**Background**

Many households still boil water on the hob and want to be called when it is ready. We need a stovetop whistling kettle for gas, electric and induction hobs, sold through kitchen shops at 100,000 a year. People fill it at the tap, leave it to boil, and pour with one hand while the other holds a cup or a filter.

**Goals**

- Boil at least 1.7 litres in one filling, with a free way for the steam above the water.
- Whistle at the boil on a 1.5 kW hob, at 75 dB(A) or more at 1 m.
- Let the hand that lifts the kettle also open it for pouring, with no more than 10 N from one finger. It stays open until the user shuts it, and the lid stays in while pouring.
- Have a fill opening at least 70 mm wide, for the tap and for wiping out.
- Have a grip that a bare hand can hold after a boil, with at least 35 mm of room for the fingers.
- Have a matt black body with bright details, to suit black glass hobs.

**Constraints**

- Hob zones are 145 to 180 mm across. The kettle must not rock on glass.
- No more than 240 mm in any direction, to fit a kitchen shelf.
- Empty mass no more than 750 g.
- The grip carries 43 N, which is the brimful kettle with a margin.
- Steam from hobs of up to 2 kW must always have a way out, and must not throw the lid off.
- Outside surfaces bear the heat beside a gas flame. Everything that touches water or steam is fit for food under EC 1935/2004 and bears daily wetting.
- Works cost no more than €9, packed.

The choice of processes and suppliers is open.

The designer's answer:

**What the water, the steam and the hand ask**

The brimful kettle holds about 2.7 litres and weighs some 3.3 kg, or 33 N, so 43 N at the grip is a fair load. A 2 kW hob makes 2000 / 2257 = 0.89 g of steam a second, about 1.5 litres. That flow sets the whistle's holes, and its back pressure sets how hard the lid and the pouring cap must be held.

**A wide body under a fixed arch**

A body for the smallest zone, 145 mm across, needs 104 mm of depth for 1.7 litres. The spout's opening and the shoulder add about 43 mm, and the lid, finger room and grip 98 mm. That makes 245 mm, over the limit. I take a body 182 mm across and 120 mm high, which holds about 1.9 litres below the spout's opening.

A side handle would fit if the body shrank to about 160 mm. The hand would then hold 23 N some 120 mm from the body's middle, a twist of 2.8 N·m on the wrist. An arch puts the hand over the weight. It stands 218 mm high and leaves 40 mm between grip and knob. The lid's skirt is 16.4 mm deep, so the lid lifts clear of its hole under the arch and goes out sideways.

Filled above the spout's opening, the kettle spits hot water, and the shoulder hides a line on the wall from anyone who looks down the fill hole. A steel tongue therefore hangs from the shoulder's inside at the rear, as a fill mark. Its end stands 35 mm in from the wall, where it shows from beside the arch. The water touches it at 1.7 litres, 68 mm above the hob and some 10 mm below the spout's opening.

**A magnetic floor without a heavy disc**

Induction needs magnetic steel. A common answer is a 3 mm aluminium disc with a magnetic face. At 170 mm across, the disc weighs 184 g and a 0.5 mm face 87 g, which takes the kettle from about 650 g to 920 g. Bonding it on also adds a step that a €9 kettle can ill afford. Instead, the whole floor is 0.5 mm stainless 430, and the shell is 0.5 mm stainless 304.

The two are joined by a double seam, like a food can's. Its hooks overlap by 1.5 mm over sealing compound, and it needs no weld if the compound outlasts the gas flame and a dry boil. The seam is 185 mm across and stays 0.5 mm above the hob. The floor stands on a ring 160 to 168 mm across and is dished 1 mm upward inside it, so that it does not rock. Three ring beads stiffen it. I estimate that water and 3 kPa take 0.4 mm off the dish.

**A whistle that can't be shut**

The whistle is a chamber with two 6 mm holes in line, 7.5 mm apart. At 2 kW the steam passes each at 53 m/s, a dynamic pressure of 0.8 kPa. With losses I expect 2 kPa in the kettle, and 1.1 kPa at 1.5 kW. Holes of 4 mm would take over 8 kPa for the pair. The steam leaves the cap by five slots with about six times the area of one hole.

The whistle's plate lies on the spout's trued lip, metal on metal, so there is no gasket to age.

**A cap that snaps both ways**

A pull-off whistle needs a second hand, so the cap hinges. Steam at 2 kPa on the 30 mm bore lifts with 1.4 N, 26 mm from the pin: 37 N·mm. The cap and whistle weigh about 20 g, worth only 5 N·mm, so weight can't hold them shut.

A leaf of hard 301 strip, 0.6 by 16 mm, presses on a cam heel on each of the cap's two lugs. Shut, 36 N on an arm of 3.6 mm gives 130 N·mm, which holds to 7 kPa. The heels pass dead centre at 37 degrees, and the leaf then holds the cap open. The lever's back meets the arch at 60 degrees. I estimate 5 to 8 N at the lever.

Both hinge block pins run through a 1.2 mm steel bracket welded to the spout. The cap is therefore set from the lip, and the fit of the handle doesn't tilt the whistle.

**A lid that holds against steam**

At 2 kPa the steam lifts the lid with about 12 N, while the lid weighs under 1 N. A loose lid would rattle and spoil the whistle. The lid therefore has an open skirt of hard-drawn 304, 79.6 mm across in an 80 mm neck. Eight slit tongues carry noses 81 mm across, which catch under the neck's curled edge. I estimate a pull of 16 N wet and 27 N dry. An open skirt also drains.

**Keeping the heat out of the hand**

The arch and knob are too thick for an injection-moulded nylon, and they stand in the heat of a flame. Both are phenolic. The arch is about 20 mm wide and 13 to 10 mm thick. Half of 43 N on an 87 mm lever gives 1870 N·mm, about 5 MPa at the top of the arch, roughly a tenth of phenolic's strength.

Its feet stand 0.5 mm clear of the shell. Metal links them to the body only through two small spot-welded brackets. The rear bracket's screw slot takes up the scatter of the welds.

The cap is thin and needs fine lugs and slots, so it is PA6 with 30% glass, in a food grade stabilised for steam.

**Making 100,000 a year**

- *Shell, floor, spout, lid, collar and whistle* are blanked and drawn. This asks for rounded corners and one thickness in each piece. The shell's holes are pierced after drawing. Its outside gets a baked matt black paint; floor, spout, lid dome and collar are polished.
- *Brackets and fill mark* are stamped from strip, with inner bend radii of one thickness at the ears and the rear heel.
- *Arch and knob* are pressed in phenolic, with 0.6 to 3 degrees of draft and sections under 14 mm. Brass inserts are moulded in, as phenolic is brittle for threads.
- *Cap* is injection moulded along its axis, with side pins for the lugs.
- *Pins* are headed from 2 mm wire.

M4 x 8 screws with a locking patch, the inserts and a washer are bought.

**Order of assembly**

1. Put the spout through the shell from inside and laser weld its lap.
2. Spot weld both brackets while the open foot admits the electrodes. The rear one's four welds also take the fill mark, which lies behind it on the shell's inside.
3. Seam the floor on, test for leaks, mask, paint and bake.
4. Seat the handle, slide in the leaf, rivet the lower pin and drive the rear screw.
5. Stake the whistle into the cap, press the cap in against the leaf and rivet the upper pin.
6. Hem the lid's dome over its skirt, press out and size the noses, and screw on collar and knob.
7. Press the lid in, check that it holds a pull of 21 N, and test the whistle with air.

**Check against the brief**

- 1.7 litres: met, about 1.9 below the spout's opening.
- Whistle of 75 dB(A): to be tested.
- Opening with 10 N or less, and staying open: 5 to 8 N estimated; to be tested.
- Lid stays in while pouring: to be tested.
- Fill opening of 70 mm: met, 80 mm.
- Finger room of 35 mm: met, 40 mm between grip and knob.
- Grip bare-handed after a boil: to be tested.
- Matt black with bright details: met. Paint, cap and handle beside a flame: to be tested.
- Zones of 145 to 180 mm: the magnetic floor and standing ring suit them; heating and rocking when hot are to be tested.
- 240 mm: met, 185 by 218 by 218 mm.
- 750 g: met, about 650 g.
- 43 N at the grip: about 5 MPa in the arch; the whole load path is to be tested.
- Steam at 2 kW: the way out can't be shut, so that is met while the water stays below the spout's opening; filled higher, the kettle spits hot water. The fill mark shows 1.7 litres, some 10 mm below the opening, or 7 mm once the water has swelled at the boil; whether the kettle still spits when filled to it is to be tested at a full boil. Lid retention is to be tested.
- Food contact: materials chosen for it; migration to be tested. Daily wetting: rust in the seam and at the welds, and the cap's life in steam, are to be tested.
- €9: not costed; prices for pieces, assembly and packing are needed before the release. Thin sheet, the seamed floor and the absence of a clad disc serve it.

The seam's heat, the lid's pull, the leaf's life and the gap over an electric plate must be settled before the release, and the model that follows has no weld for the seam. I accept the other weak spots in this list:

- Nothing stops the kettle boiling dry. The seam must still hold water afterwards, which is to be tested; if its compound burns out, it needs a weld, at extra cost. On gas the seam hangs in the flame, below the water at the wall, so its heat in a normal boil is to be measured too.
- Above about 2.3 kW a wet lid may rise within its catch and vent there, and the loosest lids do so just above 2 kW.
- The fill mark is in the way of a hand that wipes the rear wall, and scale may gather behind it.
- The lid's pull exceeds the empty kettle's weight, so the other hand must hold the arch. Noses 0.2 mm off their radius would spread the pull from 10 to 39 N, and the loosest lids would rise and vent at 2 kW already. The noses are therefore sized to within 0.1 mm, which halves the spread: the loosest wet lid holds 13 N against the steam's 12 N, and the tightest dry one takes 33 N. As the neck varies too, each dry lid must hold 21 N on the line, which is 21 x 16 / 27 = 12.4 N wet. That is only 0.4 N over an estimated 12 N, so the pressure at 2 kW must be measured; if it is higher, the whistle's holes must grow. A dry lid still comes off with a jerk, as it takes 27 N even in the middle of the tolerance. Whether that spills hot water is open; wider whistle holes would allow a softer catch.
- The leaf shuts the cap by itself only from about 18 degrees, so the user must push it most of the way.
- The leaf works hard, at an estimated 760 to 830 MPa. Its fatigue and its loss of force in hot steam have yet to be worked out; if it falls short, it must be thinner.
- The 1 mm dish leaves a gap over a flat electric plate. If that proves to heat too slowly, the dish must be shallower.

design.py (build123d, millimetres) builds the pieces and their assembly, and ends with product, the parts list, where each made piece names the folder of its shop programs. Its other words: bodies: what moves as one, the first standing still; joins: how the copies of a body hold; joints: a tree, each at 0 in the pose drawn; holds_by: the pair that keeps a setting, or hand, or load; loose: taken away before the rest moves; flexible: thin and springy; stops: copies that meet at the end of a range; order: each copy with the way it comes from, and how far; show: about six seconds of the product at work; set: formed after fitting; bends: pressed aside as the other moves; carries: the load of its use; yearly: how many are made in a year; spec: the ratings, loads, sizes and flows of such a product.

FILE: design.py
"""Stovetop whistling kettle: 2 litres to the spout, 2.7 to the brim.
The spout points to -Y, and the handle arches over the lid in the plane X = 0."""
from math import acos, asin, atan2, cos, degrees, pi, radians, sin, sqrt, tan, tanh

from build123d import *


# Shell and bottom
BODY_R, WALL_H = 91, 41
SHOULDER_R = 70
SHOULDER_ARCS = [(250, 5), (SHOULDER_R, 55), (22, 30)]  # radius and turn, from the wall to the top
SEAM_LOW, SEAM_TOP = 0.5, 4
BODY_T, BEND_R = 0.5, 1  # sheet of shell, bottom and spout, and its radius at the neck's curl and the spout's step
FILL_R, NECK_H, NECK_CURL = 40, 13, 150  # the fill hole's neck, and the curl of its lower edge
NECK_RAMP, NECK_LEAD, NECK_BEND = 30, 2.5, 1.5  # the cone that leads into it
HOB_R, HOB_RING, HOB_DISH = 85, 6, 1  # for hob zones of 145 to 180; water and 3 kPa take 0.4 off the dish
BEADS, BEAD_W, BEAD_PEAK, BEAD_BEND = (20, 40, 60), 7, 2.1, 3  # rings that stiffen it, before rounding
GROOVE_PEAK, GROOVE_BEND = 10, 1.5  # the groove that takes the seaming chuck, before rounding

# Spout and hinge, in the spout's frame: Z along it from the shoulder, Y toward the handle
SPOUT_RISE, SPOUT_R = 33, 15.5
FLANGE_R, FLANGE_TOP = 18.5, 0
SPOUT_L, PORT_D = 34, 37.6  # the lip inside the cap, and the shell's hole that centres the flange
LAP_R, LAP_BEND = 22, 0.5  # the spout's lap on the shell's inside
PIVOT, ANCHOR = (26, 25.8), (22.3, 16.4)  # Y, Z of the cap's pin and of the handle's pin
PIN_HEAD_D, PIN_HEAD_H = 3, 0.8
PIN_D, PIN_HOLE = 2, 2.2

# Handle; angles run from the rear foot over the top to the hinge block
ARCH_CENTRE, ARCH_R, ARCH_OVAL, ARCH_TILT = (6.5, 142.5), 77, 1.8, -20
ARCH_FROM, ARCH_TO = -46, 210.5
ARCH_WIDTH, ARCH_THICK = (20.5, 19), (13, 10)  # rear, front
ARCH_BLEND_AT, ARCH_BLEND = 85, 30
ARCH_CROWN, ARCH_EDGE = 0.5, 2.5
SCALLOPS, SCALLOP_FROM, SCALLOP_PITCH, SCALLOP_DEPTH = 4, 11, 19, 1.3
BLOCK_W, BLOCK_LOW, BLOCK_TOP, BLOCK_CORNER, BLOCK_EDGE = 26, 13, 31, 1.2, 0.6
CHEEK = [(BLOCK_LOW, 1.5), (BLOCK_TOP, -10), (BLOCK_TOP, 29), (28.5, 31.5), (BLOCK_LOW, 29.5)]  # in the spout's frame
CHEEK_GAP, POCKET_BACK, ROOF_T, ROOF_END = 20.4, 6, 2.5, 20.5
FOOT_GAP = 0.5  # both feet stand clear of the hot shell
DRAFT, SIDE_DRAFT, SLIDE_DRAFT = 1, 0.6, 3

# Brackets and screws
FORK_T, FORK_W, FORK_FROM, FORK_TO = 1.2, 19.5, 7.4, 27.5  # front bracket, in the spout's frame
EAR, EAR_CORNER = [(24.5, 12), (29.6, 25), (29.6, 29.8)], 3
SADDLE = 10  # half of its wrap on the spout
STRAP_T, STRAP_W, STRAP_L, STRAP_LEAN, STRAP_CORNER = 1.5, 20, 24, 16, 1  # rear bracket
STRAP_AT, STRAP_FOOT = 39, 13  # the angle of its heel up the shoulder, and the arc of its foot
STRAP_SWING = 92  # from its screw down to the axis about which the foot curves as the shoulder does
MARK_T, MARK_W, MARK_SLOPE, MARK_CORNER = 0.8, 16, 30, 4  # fill mark, inside the shell behind the rear bracket
MARK_END = 54  # from the kettle's middle; the slope brings the end down to 68, the level of 1.7 litres
SCREW_DOWN, SCREW_SLOT = 10, 6  # the screw below its top, in a slot that takes up the welds' scatter
SCREW_D, SCREW_L, SCREW_HOLE = 4, 8, 4.5  # M4 to ISO 7045
WASHER_D, WASHER_HOLE, WASHER_T = 12, 4.3, 1  # ISO 7093
INSERT_D, INSERT_L = 6.5, 7.5

# Cap and whistle, from the middle of the cap's dome
CAP_R, CAP_AT, CAP_EDGE = 20, 31.5, 0.8
SLOTS, SLOT_PITCH, SLOT_W, SLOT_FLOOR = 5, 4.6, 2.5, 14.5
LEVER_CENTRE, LEVER_R, LEVER_TURN, LEVER_TIP = (17.4, 22.5), 23, 88, 2.5
LEVER_T, LEVER_W = 6, 20
RIB, RIB_W, RIB_NOSE, RIB_EDGE = [(28.8, 8.5), (35, 15.5), (36.5, 27), (29.1, 29.3)], 5.5, 2.5, 0.5
CAP_WALL, CHANNEL_W, CHANNEL_FROM = 2.5, 14.6, 10
LUG_R, LUG_SPAN, LUG_T, LUG_FLANKS = 3.8, 16.5, 3, (106, 88)
HEEL_AT, HEEL_REACH, HEEL_R = 255, 5, 1.5  # the cam on each lug, from the pivot; it passes dead centre at 37 degrees
SHELF_R, STAKE, WHISTLE_PLAY = 15.8, 0.9, 0.1  # the shelf over the whistle, the lip under it and the room round it
THIN_T, HEM = 0.4, 1.8  # sheet of whistle, lid and collar, and the lap of the hems
PLATE_R, WHISTLE_R, WHISTLE_H, WHISTLE_HOLE = 17, 11.5, 7.5, 6  # the steam of 1.5 kW passes at 1.1 kPa
CAP_OPEN = 60  # the lever's back then meets the arch

# Cap spring: a leaf bent to a loop, which presses on the heels with 36 to 55 N. The cap opens with 5 to 8 N; 70 N mm hold it open
LEAF_T, LEAF_W, LOOP_R = 0.6, 16, 5.5  # 760 MPa at dead centre
FIXED_LEG, CAP_LEG, PRELOAD = 16, 13, 8

# Lid, from its seat
LID_R, DOME_R = 44, 81
KNOB_R, KNOB_FOOT_R, COLLAR_R, COLLAR_H = 14.3, 8.3, 8, 7
COLLAR_BEND = 0.8  # the foot of a drawn cup is rounded
KNOB_CORE_D, KNOB_CORE_L, KNOB_PLAY = 3.2, 20, 0.3
DOME_FLAT_R, DOME_BEND = 8.5, 2  # the collar's seat
SKIRT_R, SKIRT_H, SKIRT_LEAD = FILL_R - 0.2, 16.4, 2.3
LID_LIFT = 30  # clear of the fill hole; from there it goes out sideways under the arch

# Lid catch: eight tongues of the hard-drawn skirt give 0.5 in the neck, with 4.6 N and 270 MPa. The lid pulls out with 16 N wet, 27 N dry.
# Steam over 2.5 kPa raises it within the catch, where 0.1 of lift vents as much as the whistle, so that it can't blow out
TONGUE_PAIR, TONGUE_W, SLIT_W = 30, 9, 1  # a pair on each of four sides, between the middles of their slits
NOSE_R, NOSE_DOWN, NOSE_RAMP = 40.5, 13.9, 35  # as they stand free, sized to within 0.1; seated, the curl holds them 0.25 in


def polar(length, angle):
    return Vector(length, 0).rotate(Axis.Z, angle)


def sag(radius, half_chord):
    return radius - sqrt(radius**2 - half_chord**2)


def path(start, heading, *steps):
    """A line of tangent stretches: a number runs straight on; (radius, degrees) bends, to the left if positive."""
    at, way = Vector(start), polar(1, heading)
    with BuildLine() as line:
        for step in steps:
            edge = JernArc(at, way, *step) if isinstance(step, tuple) else Line(at, at + way * step)
            at, way = edge @ 1, edge % 1
    return line.wire()


def corners(*points, radius):
    """A line through points, with rounded corners."""
    with BuildLine() as line:
        FilletPolyline(*points, radius=radius)
    return line.wire()


def sheet_section(line, thickness):
    """The section of a sheet whose metal lies to the left of line."""
    across = Edge.make_line(line @ 0, line @ 0 + (line % 0).rotate(Axis.Z, 90) * thickness)
    return Shell.sweep(across, line).face()


def pressing(line, thickness, hole=0):
    """A round piece of sheet along line (radius, height), with a hole in its middle."""
    with BuildPart() as piece:
        with BuildSketch(Plane.XZ):
            add(sheet_section(line, thickness))
        revolve(axis=Axis.Z)
        if hole:
            Hole(hole / 2)
    return piece.part


def drafted(outline, width, narrows=(0, 1), at=(0, 0), edge=0):
    """A wall with that outline in YZ. It has its width at the point at, and its sides close in along narrows."""
    lean = Vector(narrows).normalized() * tan(radians(SIDE_DRAFT))
    with BuildPart() as wall:
        with BuildSketch(Plane.YZ):
            add(outline)
        extrude(amount=width, both=True)
        for side in (1, -1):
            split(bisect_by=Plane((side * width / 2, *at), z_dir=(side, lean.X, lean.Y)), keep=Keep.BOTTOM)
        if edge:
            fillet(wall.edges().filter_by(Axis.X, reverse=True), edge)
    return wall.part


def on_spout(y, z):
    return (SPOUT * Pos(0, y, z)).position


# Places that follow from the sizes
SHOULDER = path((BODY_R, WALL_H), 90, *SHOULDER_ARCS)
SHOULDER_CENTRE = SHOULDER.edges().sort_by(SortBy.LENGTH)[-1].arc_center
TOP_R, TOP_Z, _ = SHOULDER @ 1
MOUTH_H, MOUTH_W, _ = polar(NECK_LEAD, NECK_RAMP) + (NECK_BEND, NECK_BEND)
FOLD_LOW, FOLD_TOP = SEAM_LOW + 2.5 * BODY_T, SEAM_TOP - 1.5 * BODY_T
SPOUT_ROOT = SHOULDER_CENTRE + polar(SHOULDER_R, SPOUT_RISE)
SPOUT = Location((0, -SPOUT_ROOT.X, SPOUT_ROOT.Y), (90 - SPOUT_RISE, 0, 0))
FORK_FLAT = (FORK_W / 2 - 2 * FORK_T - (SPOUT_R + 2 * FORK_T) * sin(radians(SADDLE))) / cos(radians(SADDLE))
FORK = path((0, SPOUT_R), 0, (SPOUT_R, -SADDLE), FORK_FLAT, (2 * FORK_T, 90 + SADDLE))
PIN_PLAY = PIN_HOLE - PIN_D
EAR_PIVOT = (PIVOT[0], PIVOT[1] - PIN_PLAY / 2)  # set back by what the spring lifts the cap in that play, so that the whistle lies flat
STRAP_TURN = STRAP_AT + STRAP_LEAN
STRAP_TOP = path(SHOULDER_CENTRE + polar(SHOULDER_R, STRAP_AT), 90 + STRAP_AT, (2 * STRAP_T, -STRAP_TURN), STRAP_L) @ 1
REAR_SEAT = Location((0, STRAP_TOP.X, STRAP_TOP.Y), (-90 - STRAP_LEAN, 0, 0)) * Pos(Y=SCREW_DOWN)
ALONG, ABOVE, BEHIND, LEANING = Plane(SPOUT).z_dir, Plane(SPOUT).y_dir, Plane(REAR_SEAT).z_dir, -Plane(REAR_SEAT).y_dir
HEEL, LOOP = Vector(PIVOT) + polar(HEEL_REACH, HEEL_AT), Vector(SPOUT_R + FORK_T + LOOP_R, POCKET_BACK + LOOP_R)
LEAF_AT = LOOP_R + HEEL_R - PIN_PLAY  # the leaf is drawn into the heels by the play that it takes out of the hinge
LOOP_TURN = 180 + degrees(atan2(HEEL.Y - LOOP.Y, HEEL.X - LOOP.X) - acos(LEAF_AT / (HEEL - LOOP).length))
HEM_AT = LID_R - 1.5 * THIN_T
DOME_FROM, DOME_TO = degrees(asin(DOME_FLAT_R / (DOME_R - DOME_BEND))), degrees(asin(HEM_AT / (DOME_R - THIN_T / 2)))
DOME_CENTRE = 1.5 * THIN_T - HEM_AT / tan(radians(DOME_TO))
DOME_H = DOME_CENTRE + DOME_FLAT_R / tan(radians(DOME_FROM)) + DOME_BEND
KNOB_Z = COLLAR_H + KNOB_R - sag(KNOB_R, KNOB_FOOT_R)


def shell_line(foot, *edge):
    """The shell's outside: from the end of foot up the wall, over the shoulder and down the neck, then the steps of edge."""
    neck = [TOP_R - FILL_R - MOUTH_W, (NECK_BEND, 90 - NECK_RAMP), NECK_LEAD, (NECK_BEND, NECK_RAMP), NECK_H - MOUTH_H]
    return Wire(foot.edges() + path(foot @ 1, 90, WALL_H - (foot @ 1).Y, *SHOULDER_ARCS, *neck, *edge).edges())


def make_shell(line=None):
    # The foot is hooked up into the double seam; the neck's edge is curled away from the hand, and the lid catches under it
    if line is None:
        hook = path((BODY_R + BODY_T, FOLD_TOP), -90, FOLD_TOP - FOLD_LOW, (BODY_T / 2, -180))
        line = shell_line(hook, (BEND_R, NECK_CURL))
    with BuildPart() as shell:
        add(pressing(line, BODY_T))
        with Locations(SPOUT):
            Hole(PORT_D / 2, depth=SPOUT_R)
    return shell.part


def bottom_line(*rim):
    """The bottom's underside: from its middle over the beads, the hob ring and the chuck's groove to the seam, then the steps of rim."""
    ring, chuck = HOB_R - HOB_RING, BODY_R - 2 * BODY_T
    bead = [(-BEAD_W / 2, 0), (0, BEAD_PEAK), (BEAD_W / 2, 0)]
    beads = [(r + out, HOB_DISH * (1 - ((r + out) / ring) ** 2) + up) for r in BEADS for out, up in bead]
    floor = corners((0, HOB_DISH), *beads, (ring, 0), (HOB_R, 0), (chuck, GROOVE_PEAK), (chuck, FOLD_LOW),
                    radius=[BEAD_BEND] * len(beads) + [100, GROOVE_BEND + BODY_T, GROOVE_BEND])
    return Wire(floor.edges() + path(floor @ 1, -90, (2.5 * BODY_T, 90), *rim).edges())


def seamed_line():
    lap = FOLD_TOP - FOLD_LOW
    return bottom_line((2.5 * BODY_T, 90), lap, (1.5 * BODY_T, 180), lap)


def make_bottom():
    # The groove's wall plugs into the shell and backs the rollers; the rim is rolled up, over the shell's hook and down behind it
    return pressing(seamed_line(), BODY_T)


def spout_form(inset):
    """All that lies inset or deeper under the spout's outside as it is drawn: a closed tube and a raised flange on the shell's inside."""
    top, step, foot = SPOUT_L + 6 * BODY_T - inset, FLANGE_TOP - inset, -FLANGE_R
    tube = corners((0, top), (SPOUT_R - inset, top), (SPOUT_R - inset, step), (FLANGE_R - inset, step), (FLANGE_R - inset, foot), (0, foot),
                   radius=[5 * BODY_T - inset, BEND_R + inset, BEND_R + BODY_T - inset, BEND_R])
    with BuildPart() as shoulder:
        with BuildSketch(Plane.XZ):
            with Locations(SHOULDER_CENTRE):
                Circle(SHOULDER_R - BODY_T - inset)
            split(bisect_by=Plane.YZ)
        revolve(axis=Axis.Z)
    with BuildPart() as form:
        with BuildSketch(Plane.XZ):
            make_face(tube.close().edges())
        revolve(axis=Axis.Z)
        add(SPOUT.inverse() * shoulder.part)
        fillet(form.edges(Select.NEW), LAP_BEND + inset)
    return form.part


def make_spout():
    # It goes through the shell from inside, until its lap lies on the shoulder
    with BuildPart() as spout:
        add(spout_form(0))
        with Locations((0, 0, SPOUT_L)):
            Cylinder(LAP_R, SPOUT_L + FLANGE_R, align=(Align.CENTER, Align.CENTER, Align.MAX), mode=Mode.INTERSECT)
        add(spout_form(BODY_T), mode=Mode.SUBTRACT)
    return spout.part


def make_front_bracket():
    # A U on the spout that takes both pins, so that the cap hinges true to the lip however the handle sits
    ear = corners(((FORK @ 1).Y, FORK_FROM), *EAR, ((FORK @ 1).Y, FORK_TO), radius=EAR_CORNER)
    with BuildPart() as bracket:
        with BuildSketch(Plane.XY.offset(FORK_FROM)):
            add(sheet_section(FORK, FORK_T))
        extrude(amount=FORK_TO - FORK_FROM)
        with BuildSketch(Plane.YZ.offset(FORK_W / 2)):
            make_face(ear.close().edges())
            with Locations(EAR_PIVOT, ANCHOR):
                Circle(PIN_HOLE / 2, mode=Mode.SUBTRACT)
        extrude(amount=-FORK_T)
        mirror(about=Plane.YZ)
    return bracket.part


def strap_line():
    """The rear bracket's outside about its swing axis, run on past both ends."""
    return path((STRAP_SWING + 2 * SCREW_DOWN, STRAP_T), 180, SCREW_DOWN + STRAP_L, (STRAP_T, -STRAP_TURN), (SHOULDER_R + STRAP_T, 2 * STRAP_FOOT))


def make_rear_bracket():
    # A flat leg, and a foot that is hollowed both ways to lie on the shoulder
    toe = Plane(REAR_SEAT.inverse() * Location((0, SHOULDER_CENTRE.X, SHOULDER_CENTRE.Y), (STRAP_AT - STRAP_FOOT, 0, 0)))
    with BuildPart() as bracket:
        add(Pos(Y=STRAP_SWING) * pressing(strap_line(), STRAP_T))
        with BuildSketch():
            with Locations((0, STRAP_L - SCREW_DOWN)):
                RectangleRounded(STRAP_W, 2 * STRAP_L, STRAP_CORNER)
            SlotOverall(SCREW_SLOT, SCREW_HOLE, rotation=90, mode=Mode.SUBTRACT)
        extrude(amount=STRAP_L, both=True, mode=Mode.INTERSECT)
        split(bisect_by=toe)
        fillet(bracket.faces().filter_by(toe).edges().sort_by(SortBy.LENGTH)[:2], STRAP_CORNER)
    return bracket.part


def make_fill_mark():
    # A tongue that leaves the shoulder's inside and slopes down to the water; its line runs on past its end
    inside = SHOULDER_R - BODY_T - MARK_T
    line = path(SHOULDER_CENTRE + polar(inside, STRAP_AT), STRAP_AT - 90, (inside, -STRAP_FOOT),
                (2 * MARK_T, MARK_SLOPE + STRAP_FOOT - STRAP_AT - 90), BODY_R - MARK_END)
    with BuildPart() as mark:
        add(pressing(line, MARK_T))
        with BuildSketch():
            with Locations((0, MARK_END)):
                RectangleRounded(MARK_W, BODY_R, MARK_CORNER, align=(Align.CENTER, Align.MIN))
        extrude(amount=TOP_Z, mode=Mode.INTERSECT)
    return mark.part


def arch_section(angle):
    """A crowned bar that slims toward the front, with the finger scallops taken from its inner face."""
    blend = (1 + tanh((angle - ARCH_BLEND_AT) / ARCH_BLEND)) / 2
    width, thick = (rear + (front - rear) * blend for rear, front in (ARCH_WIDTH, ARCH_THICK))
    finger = min(max((angle - SCALLOP_FROM) / SCALLOP_PITCH, 0), SCALLOPS)
    outer = ARCH_R + ARCH_OVAL * cos(radians(2 * (angle - ARCH_TILT)))
    inner = outer - thick + SCALLOP_DEPTH * abs(sin(pi * finger))
    with BuildSketch(Location((0, *ARCH_CENTRE), (angle, 0, 0))) as section:
        with BuildLine():
            back = ThreePointArc((width / 2, outer - ARCH_CROWN), (0, outer), (-width / 2, outer - ARCH_CROWN))
            grip = ThreePointArc((-width / 2, inner + ARCH_CROWN), (0, inner), (width / 2, inner + ARCH_CROWN))
            Line(back @ 1, grip @ 0)
            Line(grip @ 1, back @ 0)
        make_face()
        fillet(section.vertices(), ARCH_EDGE)
    return section.sketch


def block_pocket(length=45):
    # The room between the cheeks clears the spout's flange and opens toward the cap, parallel to the rear screw
    ring, roof = FLANGE_R + 2 * FOOT_GAP, BLOCK_TOP - ROOF_T
    out = polar(length, 90 + SPOUT_RISE - STRAP_LEAN)
    low, top = Vector(BLOCK_LOW - 2, -7), Vector(BLOCK_TOP + 8, ROOF_END)
    with BuildSketch() as pocket:
        Polygon(low, (ring, low.Y + 3), (ring, POCKET_BACK), (roof, POCKET_BACK), (roof, ROOF_END), top,
                top + out, low + out.rotate(Axis.Z, SLIDE_DRAFT), align=None)
    return drafted(pocket.sketch, CHEEK_GAP, narrows=-out, at=PIVOT)


def bracket_seat(length=10):
    """The rebate in the handle's rear foot that the bracket lies in."""
    with BuildPart() as seat:
        with BuildSketch(Pos(Y=-SCREW_DOWN - FOOT_GAP)):
            Rectangle(BLOCK_W, STRAP_L + STRAP_FOOT, align=(Align.CENTER, Align.MIN))
        extrude(amount=length, taper=-SLIDE_DRAFT)
    return seat.part


def make_handle():
    # Arch and hinge block are one solid moulding of phenolic, which bears the heat that rises round the kettle
    step = SCALLOP_PITCH / 4
    with BuildPart() as block:
        with BuildSketch(Plane.YZ) as cheek:
            Polygon(*CHEEK, align=None)
            fillet(cheek.vertices(), BLOCK_CORNER)
        extrude(amount=BLOCK_W / 2, taper=DRAFT)
        fillet(block.faces().sort_by(Axis.X)[-1].edges(), BLOCK_EDGE)
        mirror(about=Plane.YZ)
    with BuildPart() as handle:
        loft([arch_section(ARCH_FROM + step * k) for k in range(round((ARCH_TO - ARCH_FROM) / step) + 1)])
        add(SPOUT * block.part)
        add(SPOUT * block_pocket(), mode=Mode.SUBTRACT)
        # Both feet follow the shoulder
        with BuildSketch(Plane.YZ):
            with Locations(SHOULDER_CENTRE):
                Circle(SHOULDER_R + FOOT_GAP)
            mirror(about=Plane.YZ)
        extrude(amount=BLOCK_W, both=True, taper=-DRAFT, mode=Mode.SUBTRACT)
        add(REAR_SEAT * bracket_seat(), mode=Mode.SUBTRACT)
        add(REAR_SEAT * make_insert(tapped=False), mode=Mode.SUBTRACT)
        with Locations(*(SPOUT * Location((0, *pin), (0, 90, 0)) for pin in (PIVOT, ANCHOR))):
            Hole(PIN_HOLE / 2, depth=BLOCK_W)
    return handle.part


def cap_room(staked):
    # The whistle lies on a shelf, and the step round it is staked hot to a lip that holds it fast there
    inner, bore = CAP_R - CAP_WALL, PLATE_R + WHISTLE_PLAY
    ledge, shelf = SPOUT_L - CAP_AT, SPOUT_L - CAP_AT + 3 * THIN_T
    step = ledge - (1 if staked else 2) * STAKE
    lip = [(bore - STAKE, step), (bore - STAKE, ledge), (bore, ledge)] if staked else [(bore, step)]
    with BuildPart() as room:
        with BuildSketch(Plane.XZ):
            with BuildLine():
                wall = Polyline((0, inner), (0, -CAP_WALL), (bore + STAKE + 0.1, -CAP_WALL), (bore + STAKE, step), *lip,
                                (bore, shelf), (SHELF_R, shelf), polar(inner, 27))
                RadiusArc(wall @ 1, wall @ 0, -inner)
            make_face()
        revolve(axis=Axis.Z)
    return room.part

def cap_lugs():
    # Two lugs between the bracket's ears. The spring bears on their heels, below the pivot when shut and before it when open
    front, back = LUG_FLANKS
    under = HEEL_AT + degrees(acos((LUG_R - HEEL_R) / HEEL_REACH)) - 270
    with BuildSketch() as lug:
        make_face(path(HEEL + polar(HEEL_R, front + 90) + polar(CAP_R, front), front + 180, CAP_R, (HEEL_R, under + 180 - front),
                       sqrt(HEEL_REACH**2 - (LUG_R - HEEL_R) ** 2), (LUG_R, back - under), CAP_R).close().edges())
        with Locations(Vector(LEVER_CENTRE) + (0, CAP_AT)):
            Circle(LEVER_R - LEVER_T + CAP_WALL / 2, mode=Mode.SUBTRACT)
        with Locations(PIVOT):
            Circle(PIN_HOLE / 2, mode=Mode.SUBTRACT)
    with BuildPart() as lugs:
        add(drafted(lug.sketch, LUG_SPAN, narrows=(0, -1), at=PIVOT))
        add(drafted(lug.sketch, LUG_SPAN - 2 * LUG_T, at=PIVOT), mode=Mode.SUBTRACT)
    return Pos(Z=-CAP_AT) * lugs.part

def make_cap(staked=True):
    hub, bow = Vector(PIVOT) - (0, CAP_AT), Vector(LEVER_CENTRE)
    middle, floor = LEVER_R - LEVER_T / 2, LEVER_R - LEVER_T + CAP_WALL
    with BuildSketch() as lever:
        SlotArc(path(bow - (0, middle), 0, (middle, LEVER_TURN), LEVER_TIP), LEVER_T)
    with BuildSketch() as rib:
        Polygon(*RIB, align=None)
        fillet(rib.vertices().sort_by(Axis.Y)[-1], RIB_NOSE)
    # A channel cores the lever's back
    with BuildSketch() as channel:
        with BuildLine():
            back = path(bow + polar(floor, CHANNEL_FROM - 90), CHANNEL_FROM, (floor, LEVER_TURN - CHANNEL_FROM), LEVER_TIP)
            add(back)
            Polyline(back @ 1, back @ 1 + (8, -0.5), hub + (15, -6), back @ 0 + (-0.3, -15), back @ 0)
        make_face()
    with BuildPart() as cap:
        Sphere(CAP_R, rotation=(0, 0, 90))
        split(bisect_by=Plane.XY.offset(-CAP_EDGE))
        fillet(cap.edges().sort_by(Axis.Z)[0], CAP_EDGE)
        add(drafted(lever.sketch, LEVER_W, edge=CAP_EDGE))
        add(drafted(rib.sketch, RIB_W, edge=RIB_EDGE))
        add(drafted(channel.sketch, CHANNEL_W, edge=CAP_WALL / 4), mode=Mode.SUBTRACT)
        add(cap_lugs())
        add(cap_room(staked), mode=Mode.SUBTRACT)
        with BuildSketch(Plane.XY.offset(SLOT_FLOOR)):
            with GridLocations(SLOT_PITCH, 0, SLOTS, 1):
                Rectangle(SLOT_W, 1.5 * CAP_R)
        extrude(amount=CAP_R - SLOT_FLOOR + 1, taper=-DRAFT, mode=Mode.SUBTRACT)
    return cap.part


def plate_line(*edge):
    return path((0, 0), 0, PLATE_R - 1.5 * THIN_T, *edge)


def make_whistle_plate():
    # It seals on the spout's lip and is hemmed round the cup's flange
    return pressing(plate_line((1.5 * THIN_T, 180), HEM), THIN_T, WHISTLE_HOLE)


def cup_line(flange_r=PLATE_R - 2 * THIN_T):
    return corners((0, WHISTLE_H), (WHISTLE_R, WHISTLE_H), (WHISTLE_R, 0), (flange_r, 0), radius=[3, 2])


def make_whistle_cup():
    # The chamber that the jet of steam crosses
    return pressing(cup_line(), THIN_T, WHISTLE_HOLE)


def make_cap_spring():
    # One leg lies on the bracket's floor, the loop round the handle's pin against the pocket's back, the other leg under the heels
    with BuildPart() as spring:
        with BuildSketch(Plane.YZ):
            add(sheet_section(path((-LOOP_R, FIXED_LEG), -90, FIXED_LEG, (LOOP_R, LOOP_TURN), CAP_LEG), LEAF_T))
        extrude(amount=LEAF_W / 2, both=True)
    return spring.part


def dome_line(*edge):
    return path((0, DOME_H), 0, DOME_FLAT_R, (DOME_BEND, -DOME_FROM), (DOME_R, DOME_FROM - DOME_TO), *edge)


def make_lid_dome():
    # The edge is hemmed round the skirt's flange
    return pressing(dome_line((THIN_T / 2, -180), (DOME_R - THIN_T, degrees(HEM / DOME_R))), THIN_T, SCREW_HOLE)


def skirt_line(down, *foot, stock=THIN_T):
    """The skirt's inside: a flange that lies under the dome, the wall to down below the seat, then the steps of foot."""
    bend, edge = 3 * THIN_T, DOME_TO + degrees(stock / DOME_R)
    knee = SKIRT_R - THIN_T + bend
    slope = degrees(asin(knee / (DOME_R - bend)))
    wall = down + DOME_CENTRE + knee / tan(radians(slope))
    return path(polar(DOME_R, 90 - edge) + (0, DOME_CENTRE), 180 - edge, (DOME_R, edge - slope), (bend, 90 + slope), wall, *foot)


def make_lid_skirt(noses=True):
    # An open ring that centres the lid. Each tongue's end is joggled out to a nose, which catches under the neck's curl
    lead, ramp = (SKIRT_LEAD - THIN_T, -90), radians(NOSE_RAMP)
    slant = (NOSE_R - SKIRT_R - 3 * THIN_T * (1 - cos(ramp))) / sin(ramp)
    tongue = skirt_line(NOSE_DOWN - 3 * THIN_T * sin(ramp) - slant * cos(ramp), (2 * THIN_T, NOSE_RAMP), slant, (THIN_T, -NOSE_RAMP), lead)
    with BuildPart() as skirt:
        add(pressing(skirt_line(SKIRT_H - SKIRT_LEAD, lead), THIN_T))
        Cylinder(HEM_AT - 0.1, 3 * SKIRT_H, mode=Mode.INTERSECT)
        if noses:
            with BuildPart(mode=Mode.SUBTRACT) as lanes:
                with BuildSketch(Plane.XY.offset(-NOSE_DOWN / 2)):
                    with PolarLocations(SKIRT_R, 4), GridLocations(0, TONGUE_PAIR, 1, 2):
                        Rectangle(TONGUE_PAIR, TONGUE_W)
                extrude(amount=-SKIRT_H)
            add(pressing(tongue, THIN_T) & lanes.part)
        with BuildSketch(Plane.XZ, Plane.YZ):
            with Locations((0, -SKIRT_H)), GridLocations(TONGUE_PAIR, 0, 2, 1), GridLocations(TONGUE_W, 0, 2, 1):
                SlotOverall(2 * SKIRT_H, SLIT_W, rotation=90)
        extrude(amount=LID_R, both=True, mode=Mode.SUBTRACT)
    return skirt.part


def collar_line(*rim):
    return path((0, 0), 0, COLLAR_R - COLLAR_BEND, (COLLAR_BEND, 90), COLLAR_H - COLLAR_BEND, *rim)


def make_collar():
    # A cup: the screw clamps its floor, and its rim stands just clear of the ball
    return pressing(collar_line(), THIN_T, SCREW_HOLE)


def make_knob():
    # The neck stands on the collar's floor, and the ball is cored through the insert
    neck, core, taper = COLLAR_R - THIN_T - KNOB_PLAY, KNOB_CORE_D / 2, tan(radians(DRAFT))
    with BuildPart() as knob:
        with BuildSketch(Plane.XZ):
            with BuildLine():
                stem = Polyline((0, KNOB_Z + KNOB_R), (0, KNOB_CORE_L), (core - KNOB_CORE_L * taper, KNOB_CORE_L), (core, 0),
                                (neck - COLLAR_H * taper, 0), (neck, COLLAR_H), (KNOB_FOOT_R, COLLAR_H))
                ThreePointArc(stem @ 1, (KNOB_R, KNOB_Z), stem @ 0)
            make_face()
        revolve(axis=Axis.Z)
        add(Rot(X=180) * make_insert(tapped=False), mode=Mode.SUBTRACT)
    return knob.part


def make_pin(tail=0):
    # A long rivet: its tail is spun to a second head
    half, shank = BLOCK_W / 2, PIN_D / 2
    with BuildPart() as pin:
        with BuildSketch(Plane.XZ):
            with BuildLine():
                stem = Polyline((0, half + PIN_HEAD_H), (0, -half - tail), (shank, -half - tail), (shank, half), (PIN_HEAD_D / 2, half))
                TangentArc(stem @ 0, stem @ 1, tangent=(1, 0))
            make_face()
            if not tail:
                mirror(about=Plane.XZ)
        revolve(axis=Axis.Z)
    return pin.part


def make_insert(tapped=True):
    # Grooved against pulling out; its knurl against turning is drawn plain
    with BuildPart() as insert:
        with BuildSketch(Plane.XZ):
            Rectangle(INSERT_D / 2, INSERT_L, align=(Align.MIN, Align.MAX))
            with Locations((INSERT_D / 2, -INSERT_L / 2)):
                Rectangle(1.2, 2, mode=Mode.SUBTRACT)
        revolve(axis=Axis.Z)
        if tapped:
            Hole(SCREW_D / 2)
    return insert.part


def make_screw():
    with BuildPart() as screw:
        with BuildSketch(Plane.XZ):
            Polygon((0, -SCREW_L), (1.55, -SCREW_L), (2, 0.5 - SCREW_L), (2, 0), (4, 0), (4, 1.4), (2.45, 3.1), (0, 3.1), align=None)
        revolve(axis=Axis.Z)
        with BuildSketch(Plane.XY.offset(1.25)):
            Rectangle(4, 0.9)
            Rectangle(0.9, 4)
        extrude(amount=2, mode=Mode.SUBTRACT)
    return screw.part


def make_washer():
    with BuildPart() as washer:
        with BuildSketch():
            Circle(WASHER_D / 2)
            Circle(WASHER_HOLE / 2, mode=Mode.SUBTRACT)
        extrude(amount=WASHER_T)
    return washer.part


if __name__ == "__main__":
    pin, screw, insert = make_pin(), make_screw(), make_insert()
    under_dome, on_dome = TOP_Z + DOME_H, TOP_Z + DOME_H + THIN_T
    assembly = Compound(children=[
        Location() * make_shell(),  # Shell-1
        Location() * make_bottom(),  # Bottom-1
        SPOUT * make_spout(),  # Spout-1
        SPOUT * make_front_bracket(),  # Front bracket-1
        REAR_SEAT * make_rear_bracket(),  # Rear bracket-1
        Location() * make_fill_mark(),  # Fill mark-1
        Location() * make_handle(),  # Handle-1
        REAR_SEAT * insert,  # Insert-1
        REAR_SEAT * Location((0, 0, STRAP_T)) * screw,  # Screw-1
        SPOUT * Location((0, *ANCHOR), (0, 90, 0)) * pin,  # Pin-1
        SPOUT * Location((0, *PIVOT), (0, 90, 0)) * pin,  # Pin-2
        SPOUT * Location((0, LOOP.X, LOOP.Y)) * make_cap_spring(),  # Cap spring-1
        SPOUT * Location((0, 0, CAP_AT)) * make_cap(),  # Cap-1
        SPOUT * Location((0, 0, SPOUT_L + THIN_T)) * make_whistle_cup(),  # Whistle cup-1
        SPOUT * Location((0, 0, SPOUT_L)) * make_whistle_plate(),  # Whistle plate-1
        Location((0, 0, TOP_Z)) * make_lid_dome(),  # Lid dome-1
        Location((0, 0, TOP_Z)) * make_lid_skirt(),  # Lid skirt-1
        Location((0, 0, on_dome)) * make_collar(),  # Collar-1
        Location((0, 0, on_dome + THIN_T)) * make_knob(),  # Knob-1
        Location((0, 0, on_dome + THIN_T), (180, 0, 0)) * insert,  # Insert-2
        Location((0, 0, under_dome - WASHER_T)) * make_washer(),  # Washer-1
        Location((0, 0, under_dome - WASHER_T), (180, 0, 0)) * screw,  # Screw-2
    ])

UP, DOWN, SIDE = (0, 0, 1), (0, 0, -1), (1, 0, 0)
BRIGHT = {"material": "stainless steel 304", "finish": "polished stainless steel"}
PLAIN = {"material": "stainless steel 304", "finish": "stainless steel"}
BROWN = "#6b4f38 plastic"

product = {
    "name": "Stovetop whistling kettle",
    "yearly": 100000,
    "pieces": {
        "Shell": {"folder": "shell", "material": "stainless steel 304", "finish": "#18181a paint", "inside": "stainless steel", "set": True},
        "Bottom": {"folder": "bottom", "material": "stainless steel 430", "finish": "polished stainless steel", "set": True},
        "Spout": {"folder": "spout", **BRIGHT},
        "Front bracket": {"folder": "front_bracket", **PLAIN},
        "Rear bracket": {"folder": "rear_bracket", **PLAIN},
        "Fill mark": {"folder": "fill_mark", **PLAIN},
        "Handle": {"folder": "handle", "material": "bakelite", "finish": BROWN},
        "Pin": {"folder": "pin", **PLAIN, "set": True},
        "Cap": {"folder": "cap", "material": "PA6-GF30", "finish": BROWN, "set": True},  # a food grade stabilised for steam
        "Cap spring": {"folder": "cap_spring", "material": "stainless spring steel 301", "finish": "stainless steel", "flexible": True},
        "Whistle cup": {"folder": "whistle_cup", **PLAIN},
        "Whistle plate": {"folder": "whistle_plate", **PLAIN, "set": True},
        "Lid dome": {"folder": "lid_dome", **BRIGHT, "set": True},
        "Lid skirt": {"folder": "lid_skirt", **PLAIN, "set": True, "flexible": True},
        "Collar": {"folder": "collar", **BRIGHT},
        "Knob": {"folder": "knob", "material": "bakelite", "finish": BROWN},
        "Insert": {"bought": "knurled insert for moulding in, M4 x 7.5, lead free", "material": "brass C260", "finish": "brass", "grams": 1.1,
                   "threads": [{"male": False, "d": SCREW_D, "pitch": 0.7, "from": [0, 0, 0], "to": [0, 0, -INSERT_L]}]},
        "Screw": {"bought": "ISO7045 M4x8, with nylon thread lock patch", **PLAIN},
        "Washer": {"bought": "large washer ISO 7093, 4.3 x 12 x 1", **PLAIN, "grams": 0.8},
    },
    "bodies": {
        "kettle": ["Shell-1"],
        "cap": ["Cap-1", "Whistle cup-1", "Whistle plate-1"],
        "lid": ["Lid dome-1", "Lid skirt-1", "Collar-1", "Knob-1", "Insert-2", "Washer-1", "Screw-2"],
    },
    "joins": [
        ["Spout-1", "Shell-1", "weld"],  # laser seam all round the lap
        ["Front bracket-1", "Spout-1", "weld"],  # two spot welds, in a jig that sets the pin holes from the spout's lip
        ["Rear bracket-1", "Shell-1", "weld"],  # four spot welds, in a jig that locates on the spout
        ["Fill mark-1", "Shell-1", "weld"],  # the same four spot welds, through all three sheets
        ["Bottom-1", "Shell-1", "crimp"],  # double seam; its film of food-grade sealing compound is left out
        ["Handle-1", "Insert-1", "overmould"],
        ["Knob-1", "Insert-2", "overmould"],
        ["Pin-1", "Handle-1", "stake"],  # both pins are spun to a stop, and don't squeeze the cheeks
        ["Pin-2", "Handle-1", "stake"],
        ["Whistle plate-1", "Whistle cup-1", "crimp"],
        ["Cap-1", "Whistle plate-1", "stake"],
        ["Lid dome-1", "Lid skirt-1", "crimp"],
    ],
    "joints": [
        {"name": "cap", "type": "hinge", "on": "kettle", "moves": "cap", "at": on_spout(*PIVOT), "axis": [-1, 0, 0], "range": [0, CAP_OPEN],
         "holds_by": ["Cap spring-1", "Cap-1"]},
        # The neck guides the lid only for the skirt's depth; above that it is free in the hand
        {"name": "lid", "type": "slide", "on": "kettle", "moves": "lid", "at": [0, 0, TOP_Z], "axis": UP, "range": [0, LID_LIFT],
         "loose": True, "holds_by": ["Lid skirt-1", "Shell-1"]},
    ],
    # Shut, cap and lid seal metal on metal
    "stops": [
        {"joint": "cap", "at": 0, "between": ["Whistle plate-1", "Spout-1"]},
        {"joint": "cap", "at": CAP_OPEN, "between": ["Cap-1", "Handle-1"]},
        {"joint": "lid", "at": 0, "between": ["Lid dome-1", "Shell-1"]},
    ],
    "bends": [["Cap spring-1", "Cap-1"], ["Lid skirt-1", "Shell-1"]],
    "order": [
        {"put": ["Shell-1"]},
        {"put": ["Spout-1"], "path": [-ALONG * 50, [0, 0, -110]]},
        {"put": ["Front bracket-1"], "from": ABOVE, "travel": 20},
        {"put": ["Rear bracket-1"], "from": [0, 1, 0], "travel": 30},
        {"put": ["Fill mark-1"], "from": DOWN, "travel": 110},
        {"put": ["Bottom-1"], "from": DOWN, "travel": 20},
        # Handle and knob are moulded round their inserts, not pushed onto them
        {"group": "handle", "steps": [{"put": ["Insert-1"]}, {"put": ["Handle-1"], "from": -BEHIND, "travel": 15}]},
        {"put": ["@handle"], "from": LEANING, "travel": 50},
        {"put": ["Cap spring-1"], "from": ALONG, "travel": 30},
        {"put": ["Pin-1"], "from": SIDE, "travel": 35},
        {"put": ["Screw-1"], "from": BEHIND, "travel": 20},
        {"group": "cap", "steps": [
            {"put": ["Whistle cup-1"]},
            {"put": ["Whistle plate-1"], "from": -ALONG, "travel": 10},
            {"put": ["Cap-1"], "from": ALONG, "travel": 25}]},
        {"put": ["@cap"], "from": ALONG, "travel": 30},
        {"put": ["Pin-2"], "from": SIDE, "travel": 35},
        {"group": "knob", "steps": [
            {"put": ["Insert-2"]},
            {"put": ["Knob-1"], "from": UP, "travel": 15},
            {"put": ["Collar-1"], "from": DOWN, "travel": 15}]},
        {"group": "lid", "steps": [
            {"put": ["Lid dome-1"]},
            {"put": ["Lid skirt-1"], "from": DOWN, "travel": 15},
            {"put": ["@knob"], "from": UP, "travel": 15},
            {"put": ["Washer-1"], "from": DOWN, "travel": 30},
            {"put": ["Screw-2"], "from": DOWN, "travel": 35}]},
        {"put": ["@lid"], "path": [[0, 0, 20], [120, 0, 0]]},
    ],
    "show": [
        {"move": {"lid": LID_LIFT}, "seconds": 1.3}, {"move": {"lid": 0}, "seconds": 1.3},
        {"move": {"cap": CAP_OPEN}, "seconds": 2}, {"move": {"cap": 0}, "seconds": 1.4},
    ],
    "carries": [{"on": ["Bottom-1"], "newtons": 25}],
    "spec": {
        "size": [185, 218, 218], "grams": 650, "use": "kitchen, wet, food", "celsius": [0, 110],
        "work": [{"drive": "cap", "by": "finger", "out": "cap", "travel": CAP_OPEN}],
        # The handle lifts 1.5 times 2.5 litres and the kettle itself; the knob bears 1.5 times the hardest pull on the lid
        "loads": [{"on": "Handle-1", "newtons": 43, "way": UP, "at": [0, ARCH_CENTRE[0], ARCH_CENTRE[1] + ARCH_R - ARCH_THICK[0]]},
                  {"on": "Knob-1", "newtons": 50, "way": UP}],
        "flows": [{"of": "steam", "bar": 0.03, "in": [0, 0, TOP_Z - 20], "out": on_spout(0, SPOUT_L + WHISTLE_H + 2) + (SLOT_PITCH / 2, 0, 0),
                   "open": {"cap": 0}, "bore": WHISTLE_HOLE}],
    },
}
